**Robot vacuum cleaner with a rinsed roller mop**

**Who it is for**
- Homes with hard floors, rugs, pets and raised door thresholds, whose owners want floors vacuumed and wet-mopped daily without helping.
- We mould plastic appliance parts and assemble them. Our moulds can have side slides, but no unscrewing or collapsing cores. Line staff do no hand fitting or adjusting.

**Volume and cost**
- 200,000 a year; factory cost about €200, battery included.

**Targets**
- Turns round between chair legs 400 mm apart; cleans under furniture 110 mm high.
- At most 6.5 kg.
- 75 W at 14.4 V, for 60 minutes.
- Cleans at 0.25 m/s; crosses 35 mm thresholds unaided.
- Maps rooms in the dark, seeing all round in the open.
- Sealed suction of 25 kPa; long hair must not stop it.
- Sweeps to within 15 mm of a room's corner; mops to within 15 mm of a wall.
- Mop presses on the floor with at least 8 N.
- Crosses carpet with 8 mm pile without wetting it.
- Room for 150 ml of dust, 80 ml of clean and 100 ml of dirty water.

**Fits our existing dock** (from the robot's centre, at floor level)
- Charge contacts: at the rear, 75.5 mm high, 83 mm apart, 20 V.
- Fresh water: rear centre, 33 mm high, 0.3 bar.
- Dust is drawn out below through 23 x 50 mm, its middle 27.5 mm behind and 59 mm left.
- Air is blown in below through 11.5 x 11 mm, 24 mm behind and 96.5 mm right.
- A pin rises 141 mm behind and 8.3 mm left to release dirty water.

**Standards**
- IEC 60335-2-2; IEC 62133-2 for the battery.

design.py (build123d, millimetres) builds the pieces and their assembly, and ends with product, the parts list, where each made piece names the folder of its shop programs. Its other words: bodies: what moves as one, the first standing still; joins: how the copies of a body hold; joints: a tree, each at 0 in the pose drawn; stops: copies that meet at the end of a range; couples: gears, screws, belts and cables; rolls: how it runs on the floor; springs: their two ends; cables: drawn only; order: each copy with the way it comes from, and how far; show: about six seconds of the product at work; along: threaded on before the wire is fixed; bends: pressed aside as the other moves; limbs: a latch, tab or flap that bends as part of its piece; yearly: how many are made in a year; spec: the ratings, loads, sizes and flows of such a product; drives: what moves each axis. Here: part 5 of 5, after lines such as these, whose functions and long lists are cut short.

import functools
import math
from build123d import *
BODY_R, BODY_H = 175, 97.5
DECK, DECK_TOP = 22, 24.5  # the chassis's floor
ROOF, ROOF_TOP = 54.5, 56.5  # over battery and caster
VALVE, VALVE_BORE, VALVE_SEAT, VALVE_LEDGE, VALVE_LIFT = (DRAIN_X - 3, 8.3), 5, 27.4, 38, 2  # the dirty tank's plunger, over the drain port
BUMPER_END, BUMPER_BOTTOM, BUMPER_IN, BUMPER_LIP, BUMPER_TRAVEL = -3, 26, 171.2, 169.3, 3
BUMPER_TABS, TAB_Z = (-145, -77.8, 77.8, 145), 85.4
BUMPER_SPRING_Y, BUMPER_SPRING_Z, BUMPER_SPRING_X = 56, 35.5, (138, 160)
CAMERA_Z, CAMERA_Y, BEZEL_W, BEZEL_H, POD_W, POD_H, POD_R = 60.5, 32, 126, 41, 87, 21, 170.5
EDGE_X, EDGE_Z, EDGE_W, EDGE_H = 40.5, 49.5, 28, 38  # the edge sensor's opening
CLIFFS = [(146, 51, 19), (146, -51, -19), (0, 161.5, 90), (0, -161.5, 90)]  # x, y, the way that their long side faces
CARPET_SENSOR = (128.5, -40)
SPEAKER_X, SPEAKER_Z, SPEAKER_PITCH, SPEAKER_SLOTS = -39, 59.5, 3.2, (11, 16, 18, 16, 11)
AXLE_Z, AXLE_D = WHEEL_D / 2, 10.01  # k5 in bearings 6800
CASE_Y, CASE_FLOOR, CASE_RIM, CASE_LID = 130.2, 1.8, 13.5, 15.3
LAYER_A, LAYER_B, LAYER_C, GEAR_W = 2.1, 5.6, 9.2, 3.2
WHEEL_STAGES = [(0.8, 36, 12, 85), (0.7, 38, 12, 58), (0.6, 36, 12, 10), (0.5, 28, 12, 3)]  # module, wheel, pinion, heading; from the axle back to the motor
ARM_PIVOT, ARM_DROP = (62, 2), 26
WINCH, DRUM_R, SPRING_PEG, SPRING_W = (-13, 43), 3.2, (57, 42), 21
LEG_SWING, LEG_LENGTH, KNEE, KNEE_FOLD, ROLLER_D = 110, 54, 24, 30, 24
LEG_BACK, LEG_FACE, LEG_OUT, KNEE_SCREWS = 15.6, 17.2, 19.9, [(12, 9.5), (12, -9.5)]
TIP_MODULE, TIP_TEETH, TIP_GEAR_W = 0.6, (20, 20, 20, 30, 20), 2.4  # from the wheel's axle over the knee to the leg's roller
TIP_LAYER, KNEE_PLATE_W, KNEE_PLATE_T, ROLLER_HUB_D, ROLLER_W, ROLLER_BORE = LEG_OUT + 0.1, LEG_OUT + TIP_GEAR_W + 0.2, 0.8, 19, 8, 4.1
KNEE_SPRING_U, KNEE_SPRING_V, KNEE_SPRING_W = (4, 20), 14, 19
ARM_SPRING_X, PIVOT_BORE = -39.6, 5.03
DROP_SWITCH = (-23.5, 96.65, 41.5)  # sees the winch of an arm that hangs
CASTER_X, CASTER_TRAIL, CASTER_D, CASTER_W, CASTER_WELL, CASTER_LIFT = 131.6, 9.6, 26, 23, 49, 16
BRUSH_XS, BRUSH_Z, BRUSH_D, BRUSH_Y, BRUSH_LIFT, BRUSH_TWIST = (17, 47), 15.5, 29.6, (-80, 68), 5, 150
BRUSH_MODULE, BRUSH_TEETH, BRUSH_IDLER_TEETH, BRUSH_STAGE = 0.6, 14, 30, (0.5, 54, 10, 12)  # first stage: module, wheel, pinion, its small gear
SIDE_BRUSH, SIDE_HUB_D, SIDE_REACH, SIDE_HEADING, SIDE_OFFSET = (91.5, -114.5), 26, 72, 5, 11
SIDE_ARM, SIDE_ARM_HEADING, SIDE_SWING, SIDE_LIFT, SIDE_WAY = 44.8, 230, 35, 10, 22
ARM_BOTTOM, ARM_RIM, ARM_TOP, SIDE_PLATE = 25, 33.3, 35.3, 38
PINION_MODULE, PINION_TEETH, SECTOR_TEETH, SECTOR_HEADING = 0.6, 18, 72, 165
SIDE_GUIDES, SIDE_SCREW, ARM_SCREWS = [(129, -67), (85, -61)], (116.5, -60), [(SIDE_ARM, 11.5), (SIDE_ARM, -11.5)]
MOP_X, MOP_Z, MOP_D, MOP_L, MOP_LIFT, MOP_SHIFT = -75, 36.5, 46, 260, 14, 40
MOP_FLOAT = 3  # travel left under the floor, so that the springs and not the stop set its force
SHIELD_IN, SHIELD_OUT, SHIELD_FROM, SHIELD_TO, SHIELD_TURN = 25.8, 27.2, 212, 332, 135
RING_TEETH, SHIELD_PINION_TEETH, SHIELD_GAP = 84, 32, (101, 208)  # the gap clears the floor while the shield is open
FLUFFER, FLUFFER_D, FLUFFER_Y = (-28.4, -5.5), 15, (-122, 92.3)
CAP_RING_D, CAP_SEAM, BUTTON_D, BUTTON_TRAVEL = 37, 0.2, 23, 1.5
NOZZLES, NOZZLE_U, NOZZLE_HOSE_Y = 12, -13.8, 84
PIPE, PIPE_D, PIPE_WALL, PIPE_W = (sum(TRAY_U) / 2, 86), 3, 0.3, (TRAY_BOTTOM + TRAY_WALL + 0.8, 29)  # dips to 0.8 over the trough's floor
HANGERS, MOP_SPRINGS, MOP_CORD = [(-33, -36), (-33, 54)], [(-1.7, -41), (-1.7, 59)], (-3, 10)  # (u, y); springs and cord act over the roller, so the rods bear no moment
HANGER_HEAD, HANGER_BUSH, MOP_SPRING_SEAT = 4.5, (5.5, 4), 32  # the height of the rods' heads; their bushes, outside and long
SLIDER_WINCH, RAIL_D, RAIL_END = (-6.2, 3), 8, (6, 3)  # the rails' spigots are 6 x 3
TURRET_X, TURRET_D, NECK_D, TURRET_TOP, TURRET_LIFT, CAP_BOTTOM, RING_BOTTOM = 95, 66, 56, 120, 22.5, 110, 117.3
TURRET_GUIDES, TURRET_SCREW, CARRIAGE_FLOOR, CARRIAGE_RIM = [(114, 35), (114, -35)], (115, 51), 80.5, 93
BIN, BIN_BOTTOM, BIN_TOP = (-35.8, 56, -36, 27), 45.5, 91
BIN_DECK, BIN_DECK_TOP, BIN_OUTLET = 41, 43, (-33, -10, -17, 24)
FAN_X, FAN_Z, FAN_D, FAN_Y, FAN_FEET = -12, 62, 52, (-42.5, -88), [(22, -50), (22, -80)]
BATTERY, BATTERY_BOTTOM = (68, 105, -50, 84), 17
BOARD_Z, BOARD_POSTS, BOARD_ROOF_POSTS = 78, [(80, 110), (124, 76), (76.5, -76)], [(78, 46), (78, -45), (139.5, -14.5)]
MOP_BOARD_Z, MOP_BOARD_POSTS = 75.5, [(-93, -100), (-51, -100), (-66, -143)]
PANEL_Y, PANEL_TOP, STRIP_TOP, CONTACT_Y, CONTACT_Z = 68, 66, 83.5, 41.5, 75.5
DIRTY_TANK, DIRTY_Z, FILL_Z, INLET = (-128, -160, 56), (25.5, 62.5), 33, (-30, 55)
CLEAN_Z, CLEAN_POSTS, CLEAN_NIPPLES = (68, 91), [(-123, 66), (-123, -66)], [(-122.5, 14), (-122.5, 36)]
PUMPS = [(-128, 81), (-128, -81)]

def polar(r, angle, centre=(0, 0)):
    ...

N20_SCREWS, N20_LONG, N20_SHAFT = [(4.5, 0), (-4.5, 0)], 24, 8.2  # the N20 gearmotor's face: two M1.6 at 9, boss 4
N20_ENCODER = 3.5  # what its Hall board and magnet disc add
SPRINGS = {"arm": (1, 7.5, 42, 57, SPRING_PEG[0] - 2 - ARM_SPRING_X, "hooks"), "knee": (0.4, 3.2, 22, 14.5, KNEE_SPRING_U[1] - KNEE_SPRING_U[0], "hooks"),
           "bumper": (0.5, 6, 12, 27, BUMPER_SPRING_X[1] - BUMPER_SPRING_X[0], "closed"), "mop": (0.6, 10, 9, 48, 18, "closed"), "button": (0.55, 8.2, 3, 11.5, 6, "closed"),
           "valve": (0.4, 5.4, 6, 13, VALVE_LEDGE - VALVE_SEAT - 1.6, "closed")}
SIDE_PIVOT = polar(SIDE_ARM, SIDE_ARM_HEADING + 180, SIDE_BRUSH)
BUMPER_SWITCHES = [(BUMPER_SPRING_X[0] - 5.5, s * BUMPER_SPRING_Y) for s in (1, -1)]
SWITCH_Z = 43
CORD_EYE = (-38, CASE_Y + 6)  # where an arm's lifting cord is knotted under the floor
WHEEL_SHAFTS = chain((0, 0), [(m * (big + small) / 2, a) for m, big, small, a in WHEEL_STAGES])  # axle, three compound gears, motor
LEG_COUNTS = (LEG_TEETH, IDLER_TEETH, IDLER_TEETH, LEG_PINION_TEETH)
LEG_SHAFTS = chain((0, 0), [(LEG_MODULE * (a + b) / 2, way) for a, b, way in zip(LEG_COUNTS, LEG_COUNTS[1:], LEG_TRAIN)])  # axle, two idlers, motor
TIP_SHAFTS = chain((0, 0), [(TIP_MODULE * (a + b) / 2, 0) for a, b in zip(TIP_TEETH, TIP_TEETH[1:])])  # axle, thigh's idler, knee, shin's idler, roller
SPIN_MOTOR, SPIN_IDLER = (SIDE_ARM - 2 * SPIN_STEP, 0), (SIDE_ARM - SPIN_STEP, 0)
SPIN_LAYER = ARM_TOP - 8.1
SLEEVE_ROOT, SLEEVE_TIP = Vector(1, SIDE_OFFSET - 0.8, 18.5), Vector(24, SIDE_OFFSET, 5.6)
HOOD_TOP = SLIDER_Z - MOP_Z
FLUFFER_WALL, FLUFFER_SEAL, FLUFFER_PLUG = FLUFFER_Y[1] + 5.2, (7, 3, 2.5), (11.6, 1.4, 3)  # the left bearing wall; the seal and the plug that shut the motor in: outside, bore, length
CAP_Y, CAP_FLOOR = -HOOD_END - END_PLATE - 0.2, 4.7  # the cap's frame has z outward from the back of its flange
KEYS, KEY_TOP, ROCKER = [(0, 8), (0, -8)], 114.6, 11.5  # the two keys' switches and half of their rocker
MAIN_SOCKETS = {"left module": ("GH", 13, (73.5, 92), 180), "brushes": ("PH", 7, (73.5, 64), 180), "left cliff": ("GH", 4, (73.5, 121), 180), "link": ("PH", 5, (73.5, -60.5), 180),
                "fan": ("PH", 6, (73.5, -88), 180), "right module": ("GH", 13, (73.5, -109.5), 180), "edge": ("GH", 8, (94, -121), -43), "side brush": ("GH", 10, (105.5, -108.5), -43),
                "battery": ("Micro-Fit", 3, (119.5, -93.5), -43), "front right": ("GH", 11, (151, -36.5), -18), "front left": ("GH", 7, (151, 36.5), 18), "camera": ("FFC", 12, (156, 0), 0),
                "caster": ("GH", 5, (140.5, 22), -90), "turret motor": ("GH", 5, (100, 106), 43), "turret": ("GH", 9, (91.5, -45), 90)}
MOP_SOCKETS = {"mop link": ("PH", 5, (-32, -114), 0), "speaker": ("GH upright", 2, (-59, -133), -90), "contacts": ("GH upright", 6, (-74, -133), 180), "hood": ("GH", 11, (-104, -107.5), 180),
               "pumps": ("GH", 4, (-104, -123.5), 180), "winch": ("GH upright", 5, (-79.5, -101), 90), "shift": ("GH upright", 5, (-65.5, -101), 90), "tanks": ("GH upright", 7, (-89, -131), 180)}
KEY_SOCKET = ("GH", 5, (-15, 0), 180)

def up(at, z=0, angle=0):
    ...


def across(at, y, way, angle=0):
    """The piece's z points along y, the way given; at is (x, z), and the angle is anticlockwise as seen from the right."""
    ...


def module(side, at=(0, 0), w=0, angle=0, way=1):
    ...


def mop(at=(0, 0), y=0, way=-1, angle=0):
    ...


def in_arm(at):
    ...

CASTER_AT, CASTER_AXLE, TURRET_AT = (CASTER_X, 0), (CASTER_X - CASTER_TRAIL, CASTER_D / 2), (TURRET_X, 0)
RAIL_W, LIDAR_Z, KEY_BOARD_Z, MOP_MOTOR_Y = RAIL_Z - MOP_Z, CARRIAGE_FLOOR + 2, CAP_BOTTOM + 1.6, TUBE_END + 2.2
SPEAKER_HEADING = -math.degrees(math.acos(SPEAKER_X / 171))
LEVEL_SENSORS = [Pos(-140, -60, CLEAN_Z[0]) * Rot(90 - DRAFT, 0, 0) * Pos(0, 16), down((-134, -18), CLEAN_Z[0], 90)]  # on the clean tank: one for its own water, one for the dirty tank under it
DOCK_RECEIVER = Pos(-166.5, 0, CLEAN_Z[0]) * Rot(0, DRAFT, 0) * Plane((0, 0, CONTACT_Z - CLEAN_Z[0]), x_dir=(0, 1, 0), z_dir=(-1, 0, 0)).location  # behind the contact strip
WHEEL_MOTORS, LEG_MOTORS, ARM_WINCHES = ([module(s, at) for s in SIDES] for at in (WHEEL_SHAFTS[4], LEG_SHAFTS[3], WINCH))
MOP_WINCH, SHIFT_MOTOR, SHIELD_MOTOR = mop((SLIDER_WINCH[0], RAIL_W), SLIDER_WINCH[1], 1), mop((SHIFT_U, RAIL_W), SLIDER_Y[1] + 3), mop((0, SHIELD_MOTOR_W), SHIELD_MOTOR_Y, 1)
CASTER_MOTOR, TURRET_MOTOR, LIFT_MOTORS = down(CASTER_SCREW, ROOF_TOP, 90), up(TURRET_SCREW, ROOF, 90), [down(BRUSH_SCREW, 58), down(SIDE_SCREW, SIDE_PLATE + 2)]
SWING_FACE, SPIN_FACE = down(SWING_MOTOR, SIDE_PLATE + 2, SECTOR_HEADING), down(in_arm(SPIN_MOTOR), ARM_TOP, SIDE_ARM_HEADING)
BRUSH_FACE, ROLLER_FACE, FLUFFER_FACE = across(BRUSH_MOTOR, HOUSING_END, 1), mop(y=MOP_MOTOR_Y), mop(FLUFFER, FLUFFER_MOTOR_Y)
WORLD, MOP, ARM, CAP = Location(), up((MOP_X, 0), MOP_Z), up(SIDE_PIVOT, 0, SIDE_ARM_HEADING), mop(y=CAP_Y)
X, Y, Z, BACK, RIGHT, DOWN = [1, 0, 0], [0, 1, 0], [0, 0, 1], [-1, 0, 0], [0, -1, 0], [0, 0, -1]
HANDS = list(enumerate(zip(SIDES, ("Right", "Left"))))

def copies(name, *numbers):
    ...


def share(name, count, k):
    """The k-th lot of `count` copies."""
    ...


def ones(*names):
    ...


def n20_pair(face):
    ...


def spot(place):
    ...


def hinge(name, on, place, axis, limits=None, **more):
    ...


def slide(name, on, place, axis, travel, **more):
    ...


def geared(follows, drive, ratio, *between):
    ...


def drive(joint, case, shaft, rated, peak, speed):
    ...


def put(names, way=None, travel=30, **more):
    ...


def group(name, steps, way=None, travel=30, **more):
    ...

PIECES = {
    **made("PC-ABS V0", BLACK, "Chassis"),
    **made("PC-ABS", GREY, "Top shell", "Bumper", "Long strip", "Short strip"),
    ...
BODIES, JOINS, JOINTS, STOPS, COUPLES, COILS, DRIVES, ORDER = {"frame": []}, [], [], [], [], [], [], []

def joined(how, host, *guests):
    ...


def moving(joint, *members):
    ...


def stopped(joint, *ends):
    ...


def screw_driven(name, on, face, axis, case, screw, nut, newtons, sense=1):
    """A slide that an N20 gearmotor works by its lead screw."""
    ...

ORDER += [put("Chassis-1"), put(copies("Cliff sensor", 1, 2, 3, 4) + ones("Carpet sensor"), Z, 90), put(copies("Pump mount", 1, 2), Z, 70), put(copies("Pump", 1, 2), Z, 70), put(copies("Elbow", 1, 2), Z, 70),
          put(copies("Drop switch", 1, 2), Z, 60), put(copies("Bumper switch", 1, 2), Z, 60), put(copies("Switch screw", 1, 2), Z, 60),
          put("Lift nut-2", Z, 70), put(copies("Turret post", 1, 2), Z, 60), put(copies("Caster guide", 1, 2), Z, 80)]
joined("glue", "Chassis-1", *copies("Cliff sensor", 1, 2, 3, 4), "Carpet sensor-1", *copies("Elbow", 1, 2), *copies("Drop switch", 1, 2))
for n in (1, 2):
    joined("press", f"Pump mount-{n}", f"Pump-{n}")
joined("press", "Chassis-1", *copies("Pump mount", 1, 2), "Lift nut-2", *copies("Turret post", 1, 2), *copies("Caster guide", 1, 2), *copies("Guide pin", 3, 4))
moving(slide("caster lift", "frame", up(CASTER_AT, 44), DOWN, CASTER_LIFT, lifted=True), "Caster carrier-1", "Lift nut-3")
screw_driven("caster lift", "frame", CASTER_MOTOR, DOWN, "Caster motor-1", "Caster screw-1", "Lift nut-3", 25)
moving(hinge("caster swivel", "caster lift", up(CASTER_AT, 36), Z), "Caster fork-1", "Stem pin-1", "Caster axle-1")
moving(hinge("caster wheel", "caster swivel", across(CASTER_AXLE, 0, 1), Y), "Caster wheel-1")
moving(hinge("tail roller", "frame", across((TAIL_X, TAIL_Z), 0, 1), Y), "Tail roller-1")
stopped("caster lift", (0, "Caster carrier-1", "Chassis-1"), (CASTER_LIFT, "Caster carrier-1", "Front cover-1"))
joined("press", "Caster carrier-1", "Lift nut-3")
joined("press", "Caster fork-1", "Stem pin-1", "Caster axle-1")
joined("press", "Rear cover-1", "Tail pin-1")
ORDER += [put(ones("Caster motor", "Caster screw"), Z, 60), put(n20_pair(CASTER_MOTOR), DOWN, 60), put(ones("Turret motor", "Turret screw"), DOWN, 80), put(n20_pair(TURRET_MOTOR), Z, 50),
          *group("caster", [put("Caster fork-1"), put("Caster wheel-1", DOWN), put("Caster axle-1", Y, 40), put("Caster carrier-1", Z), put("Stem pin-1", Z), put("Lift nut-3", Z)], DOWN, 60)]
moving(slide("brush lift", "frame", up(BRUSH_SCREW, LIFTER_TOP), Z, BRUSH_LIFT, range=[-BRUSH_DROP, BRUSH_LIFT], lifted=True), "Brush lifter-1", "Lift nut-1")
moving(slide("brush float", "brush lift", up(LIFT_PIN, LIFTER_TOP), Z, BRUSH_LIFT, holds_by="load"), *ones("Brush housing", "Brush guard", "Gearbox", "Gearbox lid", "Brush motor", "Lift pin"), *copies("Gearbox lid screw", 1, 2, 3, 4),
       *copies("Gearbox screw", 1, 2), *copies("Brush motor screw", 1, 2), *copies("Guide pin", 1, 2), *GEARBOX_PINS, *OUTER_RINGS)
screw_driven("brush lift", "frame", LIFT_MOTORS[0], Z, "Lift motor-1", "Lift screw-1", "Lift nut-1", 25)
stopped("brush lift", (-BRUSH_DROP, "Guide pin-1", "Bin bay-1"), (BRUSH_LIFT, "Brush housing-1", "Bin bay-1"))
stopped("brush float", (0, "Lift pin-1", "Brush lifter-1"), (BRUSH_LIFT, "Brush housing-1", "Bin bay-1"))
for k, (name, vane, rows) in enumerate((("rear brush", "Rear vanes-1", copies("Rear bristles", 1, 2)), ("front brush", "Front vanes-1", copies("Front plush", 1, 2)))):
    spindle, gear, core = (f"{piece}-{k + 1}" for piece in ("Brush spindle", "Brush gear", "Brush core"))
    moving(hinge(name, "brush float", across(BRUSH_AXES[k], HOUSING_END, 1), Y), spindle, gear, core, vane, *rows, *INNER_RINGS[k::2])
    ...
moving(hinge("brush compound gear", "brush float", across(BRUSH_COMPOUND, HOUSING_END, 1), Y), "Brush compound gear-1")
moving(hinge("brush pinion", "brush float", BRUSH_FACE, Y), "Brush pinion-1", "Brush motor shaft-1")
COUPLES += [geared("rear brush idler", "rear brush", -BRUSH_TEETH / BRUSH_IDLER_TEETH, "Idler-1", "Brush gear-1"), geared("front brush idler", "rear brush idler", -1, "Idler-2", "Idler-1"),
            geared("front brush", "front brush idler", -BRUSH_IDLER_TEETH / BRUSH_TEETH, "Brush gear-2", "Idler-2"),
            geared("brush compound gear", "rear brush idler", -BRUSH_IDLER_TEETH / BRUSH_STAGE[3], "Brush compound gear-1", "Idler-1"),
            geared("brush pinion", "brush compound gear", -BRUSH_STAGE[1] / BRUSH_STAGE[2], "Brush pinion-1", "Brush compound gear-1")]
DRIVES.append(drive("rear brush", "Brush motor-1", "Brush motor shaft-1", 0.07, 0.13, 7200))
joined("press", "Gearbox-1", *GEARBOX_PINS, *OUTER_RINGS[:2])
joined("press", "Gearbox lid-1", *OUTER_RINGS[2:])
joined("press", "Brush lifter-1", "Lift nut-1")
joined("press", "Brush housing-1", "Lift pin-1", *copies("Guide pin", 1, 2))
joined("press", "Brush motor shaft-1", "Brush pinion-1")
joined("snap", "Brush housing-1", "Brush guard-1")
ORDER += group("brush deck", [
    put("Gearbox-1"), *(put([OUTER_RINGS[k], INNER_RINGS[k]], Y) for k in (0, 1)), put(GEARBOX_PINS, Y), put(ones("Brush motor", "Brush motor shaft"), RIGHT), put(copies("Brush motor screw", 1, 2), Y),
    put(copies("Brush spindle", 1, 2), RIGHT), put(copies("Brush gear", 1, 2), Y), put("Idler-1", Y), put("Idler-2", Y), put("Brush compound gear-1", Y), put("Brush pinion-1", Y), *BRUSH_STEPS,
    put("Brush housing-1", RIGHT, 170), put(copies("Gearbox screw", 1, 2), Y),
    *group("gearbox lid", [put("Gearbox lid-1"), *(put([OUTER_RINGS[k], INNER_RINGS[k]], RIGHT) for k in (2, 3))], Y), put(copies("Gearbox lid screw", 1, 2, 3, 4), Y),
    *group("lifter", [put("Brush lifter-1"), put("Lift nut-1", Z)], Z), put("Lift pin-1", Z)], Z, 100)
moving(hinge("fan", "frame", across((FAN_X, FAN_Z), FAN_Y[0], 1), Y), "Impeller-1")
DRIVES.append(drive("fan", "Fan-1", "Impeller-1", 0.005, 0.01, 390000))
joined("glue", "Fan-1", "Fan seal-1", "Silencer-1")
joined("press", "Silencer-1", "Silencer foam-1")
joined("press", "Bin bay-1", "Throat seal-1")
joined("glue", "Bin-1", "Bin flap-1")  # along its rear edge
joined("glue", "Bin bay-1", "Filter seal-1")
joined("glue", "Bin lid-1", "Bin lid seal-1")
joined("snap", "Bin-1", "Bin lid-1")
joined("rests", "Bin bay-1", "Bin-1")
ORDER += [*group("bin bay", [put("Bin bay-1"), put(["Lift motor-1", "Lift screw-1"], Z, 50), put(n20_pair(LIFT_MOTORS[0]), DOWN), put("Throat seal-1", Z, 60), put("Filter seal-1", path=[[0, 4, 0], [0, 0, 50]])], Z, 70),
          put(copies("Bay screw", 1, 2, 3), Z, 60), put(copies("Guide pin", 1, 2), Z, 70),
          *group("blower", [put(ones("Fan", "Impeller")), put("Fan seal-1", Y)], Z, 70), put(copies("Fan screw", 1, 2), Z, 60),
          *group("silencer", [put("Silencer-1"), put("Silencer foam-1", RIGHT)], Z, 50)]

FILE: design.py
# ---- wheels, arms and legs
for k, (side, Hand) in HANDS:
    hand, out, inward = Hand.lower(), [0, side, 0], [0, -side, 0]
    one, lot = (lambda name: f"{name}-{k + 1}"), (lambda name, count: share(name, count, k))
    case, lid, thigh, shin = ones(*(f"{Hand} {name}" for name in ("case", "case lid", "thigh", "shin")))
    arm, wheel, leg, knee = (f"{hand} {name}" for name in ("arm", "wheel", "leg", "knee"))
    outer, inner, idlers, pins = lot("Axle outer ring", 2), lot("Axle inner ring", 2), lot("Leg idler", 2), lot("Thin gear pin", 2) + lot("Gear pin", 3)
    tips, tip_idlers = lot("Tip gear", 2), lot("Tip idler", 2)
    motor_screws = lot("Wheel motor screw", 2) + lot("Leg motor screw", 2) + n20_pair(ARM_WINCHES[k])
    moving(hinge(arm, "frame", module(side, ARM_PIVOT), RIGHT, [0, ARM_DROP], lifted=True), case, lid, *lot("Case screw", 4), *map(one, ("Pivot pin", "Wheel motor", "Leg motor", "Winch motor")), *motor_screws, *pins, *outer)
    moving(hinge(wheel, arm, module(side), Y), *map(one, ("Axle gear", "Wheel hub", "Tyre", "Hub screw", "Leg axle")), *inner, tips[0])
    shafts = [(wheel, one("Axle gear")), *((f"{hand} {name.lower()}", one(name)) for name in ("Third gear", "Second gear", "First gear", "Motor pinion"))]
    for (before, driven), (name, gear), at, (_, big, small, _) in zip(shafts, shafts[1:], WHEEL_SHAFTS[1:], WHEEL_STAGES):
        moving(hinge(name, arm, module(side, at), Y), gear)
        COUPLES.append(geared(name, before, -big / small, gear, driven))
    BODIES[shafts[-1][0]].append(one("Wheel motor shaft"))
    moving(hinge(leg, arm, module(side, w=LEG_BACK), Y, [0, LEG_SWING], lifted=True), thigh, *map(one, ("Leg gear", "Knee pin", "Knee plate")), *lot("Knee screw", 2))
    shafts = [(leg, one("Leg gear")), (f"{hand} near idler", idlers[0]), (f"{hand} far idler", idlers[1]), (f"{hand} leg pinion", one("Leg pinion"))]
    for (before, driven), (name, gear), at, a, b in zip(shafts, shafts[1:], LEG_SHAFTS[1:], LEG_COUNTS, LEG_COUNTS[1:]):
        moving(hinge(name, arm, module(side, at, LAYER_C), Y), gear)
        COUPLES.append(geared(name, before, -a / b, gear, driven))
    BODIES[shafts[-1][0]].append(one("Leg motor shaft"))
    moving(hinge(knee, leg, module(side, (KNEE, 0), LEG_FACE), Y, [0, KNEE_FOLD], after={leg: 60}, lifted=True), shin)
    # the wheel's axle drives the leg's roller through gears that ride on thigh and shin; the ratios are those with leg and knee at rest
    shafts = [(wheel, arm, tips[0]), (f"{hand} thigh idler", leg, tip_idlers[0]), (f"{hand} knee gear", leg, tip_idlers[1]), (f"{hand} shin idler", knee, one("Shin idler")), (f"{hand} leg roller", knee, tips[1])]
    for (before, _, driving), (name, on, gear), at, a, b in zip(shafts, shafts[1:], TIP_SHAFTS[1:], TIP_TEETH, TIP_TEETH[1:]):
        moving(hinge(name, on, module(side, at, TIP_LAYER), Y), gear)
        COUPLES.append(geared(name, before, -a / b, gear, driving))
    BODIES[shafts[-1][0]] += map(one, ("Roller pin", "Leg roller", "Leg tyre"))
    moving(hinge(f"{hand} winch", arm, ARM_WINCHES[k], Y), one("Winch shaft"), one("Drum"))
    stopped(arm, (0, case, "Top shell-1"), (ARM_DROP, case, "Chassis-1"))
    stopped(leg, (0, thigh, lid))
    stopped(knee, (0, shin, thigh), (KNEE_FOLD, shin, thigh))
    COUPLES.append({"follows": f"{hand} winch", "drive": arm, "ratio": 24.8, "cable": True})
    y = side * (CASE_Y + SPRING_W), side * (CASE_Y + KNEE_SPRING_W)
    COILS += [{"copy": one("Arm spring"), "from": ["frame", [ARM_SPRING_X, y[0], AXLE_Z + SPRING_PEG[1]]], "to": [arm, [SPRING_PEG[0] - 2, y[0], AXLE_Z + SPRING_PEG[1]]]},
              {"copy": one("Knee spring"), "from": [leg, [KNEE_SPRING_U[0], y[1], AXLE_Z + KNEE_SPRING_V]], "to": [knee, [KNEE_SPRING_U[1], y[1], AXLE_Z + KNEE_SPRING_V]]}]
    DRIVES += [drive(wheel, one("Wheel motor"), one("Wheel motor shaft"), 0.35, 0.8, 480), drive(leg, one("Leg motor"), one("Leg motor shaft"), 2, 3.5, 57), drive(arm, one("Winch motor"), one("Winch shaft"), 2.4, 5, 7)]
    joined("press", case, one("Pivot pin"), *pins, *outer)
    joined("press", one("Axle gear"), *inner, one("Leg axle"))
    joined("press", one("Leg axle"), tips[0])
    for host, guest in (("Wheel hub", "Tyre"), ("Leg roller", "Leg tyre"), ("Wheel motor shaft", "Motor pinion")):
        joined("press", one(host), one(guest))
    for shaft, hub in (("Leg motor shaft", "Leg pinion"), ("Winch shaft", "Drum")):
        joined("glue", one(shaft), one(hub))
    joined("press", thigh, one("Knee pin"), one("Leg gear"))
    joined("press", one("Roller pin"), one("Leg roller"), tips[1])
    ORDER += group(f"{hand} module", [
        put(case), put([outer[0], inner[0]], out), put(pins, out),
        # a sleeve backs the first bearing's inner ring while the axle goes in; the second bearing is then pressed on both rings, with the axle's gear on the anvil
        put(one("Axle gear"), out, 40), put([outer[1], inner[1]], inward), put(one("Leg axle"), out, 40),
        *(put([one(f"{name} motor"), one(f"{name} {shaft}")], inward) for name, shaft in (("Wheel", "motor shaft"), ("Leg", "motor shaft"), ("Winch", "shaft"))), put(motor_screws, out),
        *(put(one(name), out, 40) for name in ("Drum", "Second gear", "Third gear", "First gear", "Motor pinion", "Leg pinion")), put(idlers[1], out), put(idlers[0], out), put(one("Leg gear"), out),
        put(lid, out), put(lot("Case screw", 4), out),
        *group(f"{hand} wheel", [put(one("Wheel hub")), put(one("Tyre"), out)], inward, 70), put(one("Hub screw"), inward),
        *group(f"{hand} thigh", [put(thigh), put(one("Knee pin"), out)], out), put(tips[0], out),
        *group(f"{hand} shin", [put(one("Leg roller")), put(one("Leg tyre"), out), put(one("Roller pin"), inward), put(shin, out), put(tips[1], out)], out), *(put(gear, out) for gear in tip_idlers), put(one("Shin idler"), out),
        put(one("Knee plate"), out), put(lot("Knee screw", 2), out), put(one("Knee spring"), out),
        put(one("Pivot block"), X), put(one("Pivot pin"), inward, 60)], Z, 110)
    ORDER += [put(lot("Block screw", 2), DOWN), put(one("Arm spring"), Z)]

# ---- side brush
moving(slide("side lift", "frame", up(SIDE_SCREW, SIDE_PLATE), Z, SIDE_LIFT), "Side carriage-1", "Lift motor-2", "Swing motor-1", "Stem pin-2", *n20_pair(LIFT_MOTORS[1]), *n20_pair(SWING_FACE))
screw_driven("side lift", "side lift", LIFT_MOTORS[1], Z, "Lift motor-2", "Lift screw-2", "Lift nut-2", 25, -1)
moving(hinge("side swing", "side lift", up(SIDE_PIVOT, ARM_RIM), Z, [0, SIDE_SWING]), *ones("Side arm", "Side arm lid", "Spin motor", "Spin pin"), *copies("Side arm screw", 1, 2), *n20_pair(SPIN_FACE))
moving(hinge("swing pinion", "side lift", SWING_FACE, Z), "Swing shaft-1", "Pinion-1")
moving(hinge("side brush", "side swing", up(SIDE_BRUSH, ARM_BOTTOM), Z), *ones("Side spindle", "Side brush hub", "Side brush screw"), *copies("Tuft", 1, 2, 3))
moving(hinge("spin idler", "side swing", up(in_arm(SPIN_IDLER), SPIN_LAYER), Z), "Idler-3")
moving(hinge("spin pinion", "side swing", SPIN_FACE, Z), "Spin shaft-1", "Pinion-2")
stopped("side lift", (0, "Side carriage-1", "Chassis-1"), (SIDE_LIFT, "Side carriage-1", "Guide pin-3"))
COUPLES += [geared("swing pinion", "side swing", -SECTOR_TEETH / PINION_TEETH, "Pinion-1", "Side arm lid-1"), geared("spin idler", "side brush", -PINION_TEETH / BRUSH_IDLER_TEETH, "Idler-3", "Side spindle-1"),
            geared("spin pinion", "spin idler", -BRUSH_IDLER_TEETH / PINION_TEETH, "Pinion-2", "Idler-3")]
DRIVES += [drive("side swing", "Swing motor-1", "Swing shaft-1", 0.3, 0.8, 45), drive("side brush", "Spin motor-1", "Spin shaft-1", 0.025, 0.08, 1200)]
for how, host, guest in (("press", "Side carriage-1", "Stem pin-2"), ("press", "Side arm-1", "Spin pin-1"), ("glue", "Swing shaft-1", "Pinion-1"), ("glue", "Spin shaft-1", "Pinion-2")):
    joined(how, host, guest)
joined("glue", "Side brush hub-1", *copies("Tuft", 1, 2, 3))
ORDER += [*group("side module", [
    put("Side carriage-1"), put(["Lift motor-2", "Lift screw-2"], Z), put(ones("Swing motor", "Swing shaft"), Z), put(n20_pair(LIFT_MOTORS[1]) + n20_pair(SWING_FACE), DOWN), put("Pinion-1", DOWN),
    *group("side arm", [put("Side arm-1"), put("Spin pin-1", Z), put("Side spindle-1", Z), put("Idler-3", Z),
                        *group("side arm lid", [put("Side arm lid-1"), put(ones("Spin motor", "Spin shaft"), Z), put(n20_pair(SPIN_FACE), DOWN), put("Pinion-2", DOWN)], Z), put(copies("Side arm screw", 1, 2), Z)], DOWN, 50),
    put("Stem pin-2", DOWN)], Z, 90), put(copies("Guide pin", 3, 4), Z, 70)]

# ---- mop
RAILS, HANGER_RODS, HANGER_BUSHES = copies("Rail", 1, 2), copies("Hanger rod", 1, 2), copies("Hanger bush", 1, 2, 3, 4)
moving(slide("mop shift", "frame", mop((0, RAIL_W)), RIGHT, MOP_SHIFT, after={"mop lift": MOP_LIFT}), "Slider-1", "Lift nut-5", "Winch motor-3", *n20_pair(MOP_WINCH), *HANGER_RODS)
screw_driven("mop shift", "frame", SHIFT_MOTOR, RIGHT, "Shift motor-1", "Shift screw-1", "Lift nut-5", 25)
moving(slide("mop lift", "mop shift", MOP * up(HANGERS[0], HOOD_TOP), DOWN, MOP_LIFT + MOP_FLOAT, after={"shield": SHIELD_TURN}, lifted=True), *ones("Mop hood", "Cord screw", "Spray bar", "Scraper", "Drive end", "End plate", "Roller motor", "Motor cap", "Shaft seal"),
       *ones("Mop tray", "Suction pipe", "Shield motor", "Fluffer motor", "Fluffer seal", "Fluffer plug"), *HANGER_BUSHES, *copies("End screw", 1, 2), *copies("Roller motor screw", 1, 2), *n20_pair(SHIELD_MOTOR))
moving(hinge("mop winch", "mop shift", MOP_WINCH, Y), "Winch shaft-3", "Drum-3")
moving(hinge("mop roller", "mop lift", mop(), Y), *ones("Roller tube", "Roller pile", "Roller web", "Roller plug", "Roller outer ring", "Coupling", "Roller motor shaft"))
moving(hinge("fluffer", "mop lift", mop(FLUFFER), Y), *ones("Fluffer", "Fluffer core", "Fluffer pin", "Fluffer shaft"))
moving(hinge("shield", "mop lift", mop(), RIGHT, [0, SHIELD_TURN]), *ones("Shield", "Shield gear", "Shield hoop"))
moving(hinge("shield pinion", "mop lift", SHIELD_MOTOR, RIGHT), "Shield shaft-1", "Shield pinion-1")
moving(hinge("roller lock", "mop lift", CAP, Y, after={"button": BUTTON_TRAVEL}, holds_by=ones("Button", "End plate")), *ones("Roller cap", "Cap stub", "Roller inner ring"), *copies("Cap ring", 1, 2))
moving(slide("button", "roller lock", CAP, Y, BUTTON_TRAVEL), "Button-1")
stopped("mop shift", (0, "Slider-1", "Rail bracket-2"), (MOP_SHIFT, "Slider-1", "Rail bracket-1"))
stopped("mop lift", (0, "Mop hood-1", "Slider-1"), (MOP_LIFT + MOP_FLOAT, "Mop hood-1", "Hanger rod-1"))
stopped("button", (0, "Button-1", "End plate-1"), (BUTTON_TRAVEL, "Button-1", "Cap stub-1"))
COUPLES += [{"follows": "mop winch", "drive": "mop lift", "ratio": math.degrees(1 / (DRUM_R + 0.4)), "cable": True}, geared("shield pinion", "shield", -RING_TEETH / SHIELD_PINION_TEETH, "Shield pinion-1", "Shield gear-1")]
COILS += [*({"copy": f"Mop spring-{k + 1}", "from": ["mop lift", spot(MOP * up(p, MOP_SPRING_SEAT))], "to": ["mop shift", spot(MOP * up(p, MOP_SPRING_SEAT + SPRINGS["mop"][4]))]} for k, p in enumerate(MOP_SPRINGS)),
          {"copy": "Button spring-1", "from": ["roller lock", spot(CAP * Pos(0, 0, -CAP_FLOOR))], "to": ["button", spot(CAP * Pos(0, 0, SPRINGS["button"][4] - CAP_FLOOR))]}]
DRIVES += [drive("mop lift", "Winch motor-3", "Winch shaft-3", 30, 65, 10), drive("mop roller", "Roller motor-1", "Roller motor shaft-1", 0.3, 0.9, 600),
           drive("fluffer", "Fluffer motor-1", "Fluffer shaft-1", 0.005, 0.015, 6000), drive("shield", "Shield motor-1", "Shield shaft-1", 0.2, 0.5, 68)]
joined("press", "Slider-1", "Lift nut-5", *HANGER_RODS)
for bracket in copies("Rail bracket", 1, 2):
    joined("press", bracket, *RAILS)
for host, guest in (("Drive end-1", "Motor cap-1"), ("Drive end-1", "Shaft seal-1"), ("Roller plug-1", "Roller outer ring-1"), ("Cap stub-1", "Roller inner ring-1")):
    joined("press", host, guest)
for shaft, hub in (("Winch shaft-3", "Drum-3"), ("Roller motor shaft-1", "Coupling-1"), ("Shield shaft-1", "Shield pinion-1")):
    joined("glue", shaft, hub)
joined("press", "Fluffer core-1", *ones("Fluffer", "Fluffer pin", "Fluffer shaft"))
joined("press", "Mop hood-1", *HANGER_BUSHES, *ones("Fluffer seal", "Fluffer plug"))
joined("stake", "Scraper-1", "Mop tray-1")
joined("weld", "Mop hood-1", "Spray bar-1", "Mop tray-1", "End plate-1")
joined("weld", "Shield-1", "Shield gear-1", "Shield hoop-1")
joined("glue", "Roller tube-1", *ones("Roller pile", "Roller web", "Roller plug"))
joined("glue", "Roller cap-1", *copies("Cap ring", 1, 2))
joined("glue", "Mop hood-1", "Fluffer motor-1", "Suction pipe-1")
joined("weld", "Roller cap-1", "Cap stub-1")

ORDER += [*group("mop slide", [
    put("Rail bracket-2"), put(ones("Shift motor", "Shift screw"), Y, 60), put(n20_pair(SHIFT_MOTOR), RIGHT), put(RAILS, RIGHT),
    *group("slider", [put("Slider-1"), put("Lift nut-5", Y), put(["Winch motor-3", "Winch shaft-3"], path=[[0, -9, 0], [0, 0, 20]]), put(n20_pair(MOP_WINCH), Y), put("Drum-3", Y)], RIGHT, 170), put("Rail bracket-1", RIGHT)], Z, 40),
    *group("mop", [
        put("Mop hood-1"), put("Cord screw-1", Z), put("Spray bar-1", DOWN, 50), *group("tray", [put("Mop tray-1"), put("Scraper-1", Z)], path=[[8, 0, 0], [0, 0, -30]]), put("Suction pipe-1", Z),
        put(HANGER_BUSHES[:2], DOWN, 50), put(HANGER_BUSHES[2:], Z),
        put(ones("Shield motor", "Shield shaft"), path=[[0, -9, 0], [0, 0, 30]]), put(n20_pair(SHIELD_MOTOR), Y), put("Shield pinion-1", Y), put(HANGER_RODS, DOWN, 70),
        *group("fluffer", [put("Fluffer core-1"), put("Fluffer-1", RIGHT, 220), put("Fluffer pin-1", RIGHT)], path=[[0, 2.5, 0], [0, 0, -30]]), put("Fluffer seal-1", Y, 60),
        put(ones("Fluffer motor", "Fluffer shaft"), Y, 60), put("Fluffer plug-1", Y),
        *group("shield", [put("Shield-1"), put("Shield gear-1", Y), put("Shield hoop-1", RIGHT)], DOWN, 70),
        *group("roller drive", [put("Drive end-1"), put("Shaft seal-1", RIGHT), put(ones("Roller motor", "Roller motor shaft"), Y, 110), put(copies("Roller motor screw", 1, 2), RIGHT), put("Coupling-1", RIGHT), put("Motor cap-1", Y)], Y, 110),
        put(copies("End screw", 1, 2), Y),
        *group("roller", [put("Roller tube-1"), put("Roller web-1", Y, 100), put("Roller plug-1", RIGHT), put(ones("Roller outer ring", "Roller inner ring"), RIGHT), put("Roller pile-1", RIGHT, 270)], RIGHT, 280),
        *group("roller end", [put("End plate-1"), put("Roller cap-1", RIGHT), put("Cap ring-1", RIGHT), put("Cap ring-2", RIGHT), put("Button-1", Y), put("Button spring-1", Y), put("Cap stub-1", Y)], RIGHT),
        put(copies("Mop spring", 1, 2), Z)], DOWN, 90)]

# ---- water, sensors and boards
joined("weld", "Clean tank-1", "Clean tank lid-1")
joined("weld", "Dirty tank-1", "Tank panel-1")
moving(slide("drain valve", "frame", up(VALVE, VALVE_SEAT), Z, VALVE_LIFT), "Drain valve-1")
stopped("drain valve", (0, "Drain valve-1", "Dirty tank-1"), (VALVE_LIFT, "Drain valve-1", "Dirty tank-1"))
COILS.append({"copy": "Valve spring-1", "from": ["drain valve", [*VALVE, VALVE_SEAT + 1.6]], "to": ["frame", [*VALVE, VALVE_LEDGE]]})
joined("snap", "Dirty tank-1", "Tank plug-1")
joined("glue", "Dirty tank-1", *copies("Port seal", 1, 2), "Vent patch-1")
joined("glue", "Clean tank lid-1", "Vent patch-2")
joined("glue", "Clean tank-1", *copies("Level sensor", 1, 2), "Dock receiver-1")
joined("snap", "Clean tank-1", "Tank panel-1")
joined("glue", "Heat spreader-1", "Thermal pad-1")
joined("glue", "Camera-1", "Camera window-1")
joined("glue", "Camera window-1", "Lamp lens-1")
ORDER += [*group("clean tank", [put("Clean tank lid-1"), put("Vent patch-2", DOWN), put("Clean tank-1", DOWN), put("Level sensor-1", RIGHT), put("Level sensor-2", DOWN), put("Dock receiver-1", BACK)], Z, 40),
          put(copies("Tank screw", 1, 2), Z, 40),
          put("Edge sensor-1", Z, 70), put("Edge sensor screw-1", Z, 70),
          *group("cameras", [put("Camera-1"), put("Camera window-1", X), put("Lamp lens-1", X)], Z, 50), put(copies("Camera screw", 1, 2), Z, 40),
          put("Heat spreader-1", Z), put("Thermal pad-1", Z), put(ones("Main board", "Mop board"), Z), put(copies("Board screw", *range(1, 7)) + copies("Mop board screw", 1, 2, 3), Z)]

# ---- turret
moving(slide("turret", "frame", up(TURRET_AT, CARRIAGE_FLOOR), DOWN, TURRET_LIFT), *ones("Turret carriage", "Lidar", "Turret neck", "Turret cap", "Key board", "Light ring", "Turret face", "Key face"), "Lift nut-4",
       *copies("Lidar screw", 1, 2, 3), *copies("Turret cap screw", 1, 2))
screw_driven("turret", "frame", TURRET_MOTOR, DOWN, "Turret motor-1", "Turret screw-1", "Lift nut-4", 25)
moving(hinge("lidar", "turret", up(TURRET_AT, LIDAR_Z), Z), "Lidar head-1")
stopped("turret", (0, "Turret carriage-1", "Top shell-1"), (TURRET_LIFT, "Turret carriage-1", "Chassis-1"))
DRIVES.append(drive("lidar", "Lidar-1", "Lidar head-1", 0.002, 0.005, 2160))
joined("press", "Turret carriage-1", "Lift nut-4")
joined("glue", "Turret neck-1", "Turret carriage-1")
joined("glue", "Light ring-1", *ones("Turret cap", "Turret face", "Key face"))
ORDER += group("turret", [put("Turret carriage-1"), put("Lift nut-4", Z), put(ones("Lidar", "Lidar head"), Z), put(copies("Lidar screw", 1, 2, 3), DOWN), put("Turret neck-1", Z), put("Turret cap-1", Z), put("Key board-1", Z),
                          put(copies("Turret cap screw", 1, 2), Z), put("Light ring-1", Z), put("Turret face-1", Z), put("Key face-1", Z)], Z, 40)

# ---- shell, bumper and covers
STRIP_SCREWS = copies("Strip screw", *range(1, 7))
moving(slide("bumper", "frame", up((BUMPER_IN, 0), TAB_Z), BACK, BUMPER_TRAVEL), *ones("Bumper", "Bezel", "Long strip", "Short strip"), *STRIP_SCREWS)
stopped("bumper", (0, "Long strip-1", "Chassis-1"), (BUMPER_TRAVEL, "Long strip-1", "Chassis-1"))
COILS += [{"copy": f"Bumper spring-{k + 1}", "from": ["frame", [BUMPER_SPRING_X[0], side * BUMPER_SPRING_Y, BUMPER_SPRING_Z]], "to": ["bumper", [BUMPER_SPRING_X[1], side * BUMPER_SPRING_Y, BUMPER_SPRING_Z]]} for k, (side, _) in HANDS]
joined("glue", "Bumper-1", "Bezel-1")
joined("glue", "Top shell-1", "Contact strip-1", "Speaker-1", *copies("Shell magnet", 1, 2, 3, 4))
joined("glue", "Contact strip-1", *copies("Charge contact", 1, 2))
joined("glue", "Lid-1", *copies("Lid magnet", 1, 2, 3, 4))
for n in range(1, 5):
    joined("magnet", f"Shell magnet-{n}", f"Lid magnet-{n}")
ORDER += [*group("top shell", [put("Top shell-1"), put(copies("Shell magnet", 1, 2, 3, 4), Z), put("Contact strip-1", X), put(copies("Charge contact", 1, 2), BACK), put("Speaker-1", Y)], Z, 110),
          put(copies("Top screw", *range(1, 10)), Z), put("Arch screw-1", DOWN, 70),
          put(copies("Bumper spring", 1, 2), X, 40), *group("bumper", [put("Bumper-1"), put("Bezel-1", X)], X, 190), put(ones("Long strip", "Short strip"), DOWN), put(STRIP_SCREWS, DOWN),
          put("Battery-1", DOWN, 60), put("Front cover-1", DOWN), put(copies("Front cover screw", *range(1, 8)), DOWN),
          *group("rear cover", [put("Tail roller-1"), put("Tail pin-1", Y), put("Rear cover-1", DOWN)], DOWN), put(copies("Rear cover screw", 1, 2, 3, 4), DOWN),
          put("Brush guard-1", DOWN), *group("side brush", [put("Side brush hub-1"), *(put(f"Tuft-{k + 1}", spot(Rot(0, 0, SIDE_HEADING + 120 * k) * Pos((SLEEVE_TIP - SLEEVE_ROOT).normalized())), 10) for k in range(3))], DOWN), put("Side brush screw-1", DOWN),
          *group("dirty tank", [put("Dirty tank-1"), *group("plunger", [put("Drain valve-1"), put("Valve spring-1", Z)], path=[[0, 0, 2.8], [-30, 0, 0]]), put("Tank panel-1", BACK),
                                put([*copies("Port seal", 1, 2), "Vent patch-1"], X), put("Tank plug-1", Z)], BACK, 70),
          *group("bin", [put("Bin-1"), put("Bin flap-1", DOWN), put("Filter-1", Z, 50), *group("bin lid", [put("Bin lid-1"), put("Bin lid seal-1", DOWN)], Z)], Z, 60),
          *group("lid", [put("Lid-1"), put(copies("Lid magnet", 1, 2, 3, 4), DOWN)], Z, 40)]


# ---- cables, hoses and cords
POWER, SIGNAL, FLAT, HOSE, CORD = "#b3261e rubber", "black rubber", "#c98a2b plastic", "#d9dde0 silicone hose", "white nylon cord"


def plug(name, beside=0, into=False):
    """Where a cable leaves its plug, and the way that it heads."""
    (family, _, at, way), z = (MAIN_SOCKETS[name], BOARD_Z) if name in MAIN_SOCKETS else (MOP_SOCKETS[name], MOP_BOARD_Z)
    return "frame", [*polar(beside, way + 90, at), z + (8.5 if "upright" in family else 3.6)], [*polar(1, way + 180 * into), 0]


def nipple(pump, side):
    return [PUMPS[pump][0], PUMPS[pump][1] + 4.5 * side, DECK_TOP + 44]


def back(body, face, long, x=0):
    """A cable's end on the back of a motor."""
    return body, spot(face * Pos(x, 0, -long)), list(face.z_axis.direction)


def encoder(body, face):
    """A cable's end on the encoder of an N20 gearmotor."""
    return back(body, face, N20_LONG + N20_ENCODER)


def cable(d, finish, start, end, fixed=(), carried=()):
    """A run through points that stay with its start, and then through points that move with its end."""
    stations = [start[:2], *((start[0], p) for p in fixed), *((end[0], p) for p in carried), end[:2]]
    ways = [start[2], *((Vector(*b) - Vector(*a)).normalized() for (_, a), (_, b) in zip(stations, stations[2:])), end[2]]
    return {"d": d, "finish": finish, "through": [[body, [round(v, 2) for v in p], [round(v, 3) for v in way]] for (body, p), way in zip(stations, ways)]}


def twin(run):
    """A two-core lead as its two cores."""
    aside = [run["d"] / 4 * Plane(p, z_dir=way).x_dir for _, p, way in run["through"]]
    return [{"d": run["d"] / 2, "finish": finish, "through": [[body, spot(Pos(Vector(*p) + side * step)), way] for (body, p, way), step in zip(run["through"], aside)]} for side, finish in ((1, POWER), (-1, SIGNAL))]


# Rails: pack 14.4 V, 10 A fuse, 8.5 A at most (the fan stops while the legs lift): fan 3.1 A on two pairs of pins, bridges, and 2 A over the link to the mop board, all behind a 40 V, 12 mohm switch that a
# controller holds on and that cuts all drives. 5 V 2 A from a TPS5430: processor, cameras, lidar, sensors; it lies behind a latch that the power key or the dock sets and a controller lets go. 3.3 V from a regulator
# on each board: controllers, encoders and keys. 20 V from the dock's contacts, through the mop board and the link, to a BQ24650, which charges by itself at 1.6 A and 16.8 V while the pack's thermistor reads 0 to 45 C.
# Main board: a DRV8871 for each wheel (held to 0.85 A), each leg (0.8 A) and the brushes (1.6 A); half a DRV8847 (held to 0.32 A) for each arm winch, the brush lift, the side brush's lift, swing and spin, the caster
# and the turret; the fan has its own driver (speed and tacho lines); encoders, gyro, drop, cliff, carpet, bumper and edge sensors go to the controllers, cameras and lidar to the processor.
# Mop board: a DRV8871 for the roller (0.95 A); half a DRV8847 for shift, lift, shield, fluffer and each pump; 5 V 2 A from an AP63205 for the speaker's amplifier, the level sensors and the dock receiver.
# Each of the twelve positioning axes is homed once against its stop, at the held current, and then counts its motor's encoder, which also tells a stall. Each cable below names its socket and holds all its cores.
CABLES = [
    cable(4, HOSE, ("frame", [DIRTY_TANK[0] + 5, 0, FILL_Z + 10], Z), ("frame", [*CLEAN_NIPPLES[0], CLEAN_Z[0] - 6], Z)),  # dock to clean tank
    cable(4, HOSE, ("frame", [*CLEAN_NIPPLES[1], CLEAN_Z[0] - 6], DOWN), ("frame", nipple(0, -1), DOWN), [(-125, 57, 44), (-151, 63, 70)]),  # clean tank to pump
    # the mop's two hoses lie in loops, with the length for its 17 down and 40 out
    cable(4, HOSE, ("frame", nipple(0, 1), Z), ("mop lift", spot(MOP * up((NOZZLE_U, NOZZLE_HOSE_Y), 34)), DOWN), [(-116, 88, 85), (-108, 99, 79), (-107, 117, 73)], [(-96, 124, 73), (-87, 113, 78), (-88, 94, 80)]),  # pump to spray bar
    cable(4, HOSE, ("frame", nipple(1, 1), Z), ("mop lift", spot(MOP * up(PIPE, PIPE_W[1])), DOWN), [(-135, -74, 74), (-143, -68, 68), (-136, -61, 62), (-124, -52, 64), (-123, -7, 61), (-119.5, 12, 57), (-127.5, 34, 64.5), (-131, 47, 65), (-133, 56, 65), (-134, 59, 65), (-141, 78, 63), (-136, 93, 69), (-130, 91, 83), (-117, 91, 86), (-110, 101, 77), (-110, 118, 66)], [(-102, 124, 64), (-97, 112, 72), (-100, 96, 76)]),  # tray to pump
    cable(4, HOSE, ("frame", nipple(1, -1), Z), ("frame", [DIRTY_TANK[0] + 5, INLET[0] - 10, INLET[1]], Y), [(-138, -72, 78), (-131, -62, 58), (-124, -54, 54)]),  # pump to dirty tank
    *twin(cable(3, POWER, plug("battery"), ("frame", [88, BATTERY[2] - 1.7, (BATTERY_BOTTOM + ROOF) / 2 + 4], DOWN), [(132, -88, 56), (100, -59, 69), (88, -53, 64), (88, -52.5, 43)])),  # pack
    cable(0.9, SIGNAL, plug("battery"), ("frame", [91, BATTERY[2] - 1.7, (BATTERY_BOTTOM + ROOF) / 2 + 4], DOWN), [(132, -86, 56), (102, -59, 69), (91, -52.5, 64), (91, -52, 43)]),  # the pack's thermistor
    cable(3.5, POWER, plug("link"), plug("mop link", into=True), [(40, -76, 82), (10, -91, 82), (-19, -97, 84)]),  # link to the mop board
    cable(3, POWER, plug("fan"), back("frame", across((FAN_X, FAN_Z), FAN_Y[1], 1), 0), [(-2, -91.5, 68)]),  # fan
    cable(2.6, POWER, plug("right module", 0), back("right arm", WHEEL_MOTORS[0], 33, 7), [(62, -101, 86), (43, -69, 77), (35, -78, 74), (42, -89, 75)]),  # right wheel motor and encoder
    cable(2.4, POWER, plug("right module", -7), back("right arm", LEG_MOTORS[0], 63), [(67, -74, 83.5), (63, -54, 75)]),  # right leg motor and encoder
    cable(2, SIGNAL, plug("right module", 4), encoder("right arm", ARM_WINCHES[0]), [(51, -92.5, 82), (5, -91, 78)]),  # right winch
    *twin(cable(1.6, SIGNAL, plug("right module", 7), ("frame", [DROP_SWITCH[0], -DROP_SWITCH[1] - 1.5, DROP_SWITCH[2] + 3], DOWN), [(51, -94, 85), (-12, -94, 85), (-27, -98.5, 70)])),  # right drop switch
    cable(2.6, POWER, plug("left module", 0), back("left arm", WHEEL_MOTORS[1], 33, 7), [(61, 85, 82), (29, 59, 80)]),  # left wheel motor and encoder
    cable(2.4, POWER, plug("left module", 7), back("left arm", LEG_MOTORS[1], 63), [(65, 54, 81)]),  # left leg motor and encoder
    cable(2, SIGNAL, plug("left module", -4), encoder("left arm", ARM_WINCHES[1]), [(51, 90, 82), (5, 89, 80)]),  # left winch
    *twin(cable(1.6, SIGNAL, plug("left module", -7), ("frame", [DROP_SWITCH[0], DROP_SWITCH[1] + 1.5, DROP_SWITCH[2] + 3], DOWN), [(51, 94, 85), (-12, 94, 85), (-27, 98.5, 70)])),  # left drop switch
    cable(2.4, POWER, plug("brushes", -2), ("brush lift", spot(BRUSH_FACE * Pos(10, 0, -39.5)), DOWN), [(20, 46, 77), (22, 33.5, 60)]),  # brush motor
    cable(2, SIGNAL, plug("brushes", 2), ("frame", spot(LIFT_MOTORS[0] * Pos(6, 0, -25)), BACK), [(52, 48, 83)]),  # brush lift
    cable(2, SIGNAL, plug("side brush", 4), ("side lift", spot(LIFT_MOTORS[1] * Pos(0, 5, -25)), Y), [(135, -96, 64)]),  # side lift
    cable(2, SIGNAL, plug("side brush", -4), ("side lift", spot(SWING_FACE * Pos(0, -5, -25)), Y), [(111, -110, 66)]),  # side swing
    cable(1.6, SIGNAL, plug("side brush"), back("side swing", SPIN_FACE, N20_LONG), [(112, -122, 68)]),  # side brush
    cable(2, SIGNAL, plug("caster"), ("frame", spot(CASTER_MOTOR * Pos(6, 0, -25)), RIGHT)),  # caster lift
    cable(2, SIGNAL, plug("turret motor"), encoder("frame", TURRET_MOTOR), [(114, 108, 76), (116, 87, 48), (117, 77, 42), (124, 62, 39), (128, 50, 34), (129, 45, 24), (121, 48, 19)]),  # turret lift
    *twin(cable(1, FLAT, plug("turret", 3), ("turret", [TURRET_X - 21, 2.5, LIDAR_Z + 5], Z), [(108, -21, 71), (62, -8, 70)])),  # lidar
    cable(1, FLAT, plug("turret", -3), ("turret", [TURRET_X + KEY_SOCKET[2][0], 0, KEY_BOARD_Z + 3], X), [(88, -35, 80), (77, -31, 67), (78, -19, 61), (70, -12, 61), (68, -3, 65)], [(71, 0, 76), (72, 0, 112)]),  # keys and light ring
    cable(0.5, FLAT, plug("camera"), ("frame", [160, 0, CAMERA_Z + 10], DOWN)),  # cameras
    cable(1.8, SIGNAL, plug("front left", -2), ("frame", [CLIFFS[0][0] + 2, CLIFFS[0][1] - 6, DECK_TOP + 5], DOWN), [(159, 44, 70)]),  # front left cliff sensor
    cable(1.8, SIGNAL, plug("front right"), ("frame", [CLIFFS[1][0] + 2, CLIFFS[1][1] + 6, DECK_TOP + 5], DOWN), [(159, -44, 70)]),  # front right cliff sensor
    cable(1.6, SIGNAL, plug("front left", 2), ("frame", [BUMPER_SWITCHES[0][0] + 8.5, BUMPER_SPRING_Y - 2.7, SWITCH_Z + 6.5], DOWN)),  # left bumper switch
    cable(1.6, SIGNAL, plug("front right", -4), ("frame", [BUMPER_SWITCHES[1][0] + 8.5, 2.7 - BUMPER_SPRING_Y, SWITCH_Z + 6.5], DOWN)),  # right bumper switch
    cable(1.6, SIGNAL, plug("front right", 4), ("frame", [*CARPET_SENSOR, DECK_TOP + 3.5], DOWN)),  # carpet sensor
    cable(1.8, SIGNAL, plug("left cliff"), ("frame", [*CLIFFS[2][:2], DECK_TOP + 5], DOWN), [(50, 153, 84)]),  # left cliff sensor
    cable(1.8, SIGNAL, plug("edge", -2), ("frame", [*CLIFFS[3][:2], DECK_TOP + 5], DOWN), [(74, -151, 73), (48, -151, 70)]),  # right cliff sensor
    cable(1.8, SIGNAL, plug("edge", 2), ("frame", [EDGE_X, -159.5, EDGE_Z + 18], DOWN), [(82, -146, 69)]),  # edge sensor
    *twin(cable(1.6, SIGNAL, plug("speaker"), ("frame", [*polar(165.4, SPEAKER_HEADING), SPEAKER_Z], [*polar(1, SPEAKER_HEADING), 0]), [(-57, -149, 82), (-49, -158, 78), (-32, -158, 66)])),  # speaker
    cable(2, SIGNAL, plug("winch"), encoder("mop shift", MOP_WINCH), [(-79, -90, 83), (-62, -72, 83)], [(-65, -45, 83), (-70, -33.5, 83), (-80, -31, 82.5)]),  # mop lift
    cable(2, SIGNAL, plug("shift"), ("frame", spot(SHIFT_MOTOR * Pos(-6, 0, -25)), X), [(-70, -96.5, 86.5), (-106, -104, 88), (-119, -90, 86), (-129, -67, 68), (-124, -54, 60), (-119, -29, 59), (-120, 6, 51), (-125, 36, 53), (-123, 49, 57), (-130, 65, 71), (-117, 78, 85), (-90, 86, 87)]),  # mop shift
    cable(2, POWER, plug("hood", -1.5), ("mop lift", [MOP_X + 6, MOP_MOTOR_Y + 55, MOP_Z - 3], RIGHT), [(-128, -100, 80), (-129, -79, 77), (-131, -60, 66), (-129, -46, 65), (-126, -30, 62), (-123, -13, 52), (-123, -2, 51), (-120, 11, 53.5), (-125, 37, 56), (-122, 54, 61), (-130, 61, 63), (-135, 73, 65), (-117.5, 87, 82.5), (-109, 96, 81), (-108, 88, 71), (-112, 78, 58), (-103, 91, 60)], [(-101, 123, 60), (-90, 140, 70), (-71.5, 149, 50), (-69, 147.5, 36), (-71, 128, 28.5)]),  # mop roller
    cable(1.6, SIGNAL, plug("hood", 2), back("mop lift", FLUFFER_FACE, 27 + FLUFFER_PLUG[2]), [(-131, -99, 81), (-134, -77, 69), (-127, -56, 60), (-122, -27, 59), (-120, 3, 46), (-127.5, 60, 53), (-131, 72, 78), (-112, 77, 84), (-106, 79, 67), (-112, 81, 44)], [(-106, 122, 46), (-104.5, 132.5, 37)]),  # fluffer
    cable(2, SIGNAL, plug("hood", -5), encoder("mop lift", SHIELD_MOTOR), [(-122, -104, 78), (-132, -97, 75), (-140, -82, 69), (-126, -57, 51), (-126.5, -25, 46), (-119, -2, 42), (-127.5, 58, 53.5), (-140, 67, 66), (-116, 92.5, 83), (-103, 79, 64), (-90, 87, 73)]),  # shield
    *twin(cable(1.6, SIGNAL, plug("pumps", -1.3), ("frame", [PUMPS[0][0] - 8.5, PUMPS[0][1], 42], X), [(-129, -99, 74), (-136, -73, 64), (-127, -57, 49), (-121, -46, 44), (-127, -30, 41), (-119, 4, 39), (-126, 55, 37), (-144, 69, 39)])),  # clean water pump
    *twin(cable(1.6, SIGNAL, plug("pumps", 1.3), ("frame", [PUMPS[1][0] - 8.5, PUMPS[1][1], 42], X), [(-136, -94, 62)])),  # dirty water pump
    cable(1.6, POWER, plug("contacts", 1), ("frame", [-167.8, -CONTACT_Y, CONTACT_Z], BACK), [(-100, -126, 86.5), (-117, -114, 84), (-130, -103, 74), (-157, -49, 66), (-159.5, -42, 74)]),  # charge plus
    cable(1.6, SIGNAL, plug("contacts", -1), ("frame", [-167.8, CONTACT_Y, CONTACT_Z], BACK), [(-100, -124, 86.5), (-117, -112, 86), (-129, -102, 84), *((*polar(168, a), 85.5) for a in range(212, 165, -5)), (-160, 40, 80)]),  # charge minus, along the inside of the shell
    cable(1.4, SIGNAL, plug("tanks", -2), ("frame", spot(LEVEL_SENSORS[0] * Pos(6, 0, 1.2)), BACK), [(-112, -112, 85), (-133, -92, 84), (-129, -70, 84)]),  # clean water's level
    cable(1.4, SIGNAL, plug("tanks"), ("frame", spot(LEVEL_SENSORS[1] * Pos(-6, 0, 1.2)), Y), [(-112, -114, 85), (-134, -92, 82), (-136, -68, 70), (-135, -55, 65.5)]),  # dirty water's level
    cable(1.2, SIGNAL, plug("tanks", 2), ("frame", spot(DOCK_RECEIVER * Pos(-4, 0, 1.2)), Y), [(-112, -116, 85), (-134, -95, 80), *((*polar(167.4, a), 82) for a in range(208, 185, -5))]),  # dock receiver
]
for k, (side, Hand) in HANDS:
    y, (x, z) = side * CORD_EYE[1], polar(DRUM_R + 0.4, 157, (WINCH[0], AXLE_Z + WINCH[1]))
    way = (Vector(CORD_EYE[0], y, DECK_TOP) - Vector(x, y, z)).normalized()
    CABLES.append(cable(0.8, CORD, (f"{Hand.lower()} winch", [x, y, z], way), ("frame", [CORD_EYE[0], y, DECK_TOP], way)))
    CABLES[-1]["through"].insert(1, [f"{Hand.lower()} arm", spot(Pos(Vector(x, y, z) + 4 * way)), CABLES[-1]["through"][0][2]])  # where it runs off the drum
CABLES.append(cable(0.8, CORD, ("mop winch", spot(MOP * up((SLIDER_WINCH[0] + DRUM_R + 0.4, MOP_CORD[1]), RAIL_W)), DOWN), ("mop lift", spot(MOP * up(MOP_CORD, 38.2)), DOWN)))

product = {
    "name": "Robot vacuum with roller mop", "yearly": 200000,
    "pieces": PIECES, "bodies": BODIES, "joins": JOINS, "joints": JOINTS, "stops": STOPS, "couples": COUPLES, "springs": COILS, "drives": DRIVES,
    "rolls": {"along": X, "wheels": [["right wheel", "Tyre-1"], ["left wheel", "Tyre-2"], ["caster wheel", "Caster wheel-1"]]},
    "bends": [[tuft, cover] for tuft in copies("Tuft", 1, 2, 3) for cover in ones("Front cover", "Brush guard", "Brush housing", "Front vanes") + ["Brush core-2"]],
    "limbs": [{"name": "key", "of": "Light ring-1", "box": [[-ROCKER - 0.3, -ROCKER - 0.3, KEY_TOP], [ROCKER + 0.3, ROCKER + 0.3, TURRET_TOP]], "at": [TURRET_X, 0, TURRET_TOP - 1.15], "axis": X,
               "range": [-3.4, 3.4], "with": ["Key face-1"]},  # it turns on two torsion bars, not at a bending root
              {"name": "bin flap", "of": "Bin flap-1", "box": [[BIN_OUTLET[0] + 2.5, BIN_OUTLET[2], -0.5], [BIN_OUTLET[1], BIN_OUTLET[3], 1.5]], "at": [BIN_OUTLET[0] + 2.5, sum(BIN_OUTLET[2:]) / 2, BIN_BOTTOM - 0.5], "axis": Y,
               "range": [0, 70]}],  # the fan holds it shut, and the dock's suction opens it; it curls along its length
    "cables": CABLES, "order": ORDER,
    "show": [{"move": {"shield": SHIELD_TURN, "side swing": SIDE_SWING, "lidar": 360}, "seconds": 0.7},
             {"move": {"mop lift": MOP_LIFT, "brush lift": -1.7}, "seconds": 0.4},
             {"move": {"mop shift": MOP_SHIFT, "roll": 200, "mop roller": -540, "fluffer": 1440, "rear brush": -1440, "side brush": 720, "fan": 3600, "lidar": 1440}, "seconds": 2, "steady": True},
             {"move": {"turret": TURRET_LIFT, "mop shift": 0, "side swing": 0}, "seconds": 0.8},
             {"move": {"mop lift": 0, "turret": 0, "brush lift": BRUSH_LIFT, "side lift": SIDE_LIFT}, "seconds": 0.6},
             {"move": {"right arm": ARM_DROP, "left arm": ARM_DROP, "caster lift": CASTER_LIFT, "right leg": LEG_SWING, "left leg": LEG_SWING}, "seconds": 1.5}],
    "spec": {"size": [2 * BODY_R, 2 * BODY_R, TURRET_TOP], "grams": 5800, "volts": 14.4, "watts": 75,
             "flows": [{"of": "water", "bar": 0.3, "in": [-167, 0, FILL_Z], "out": [DIRTY_TANK[0] + 5, 0, FILL_Z + 8], "bore": 2}]},  # from the dock to the first hose; the rest runs in the hoses
}
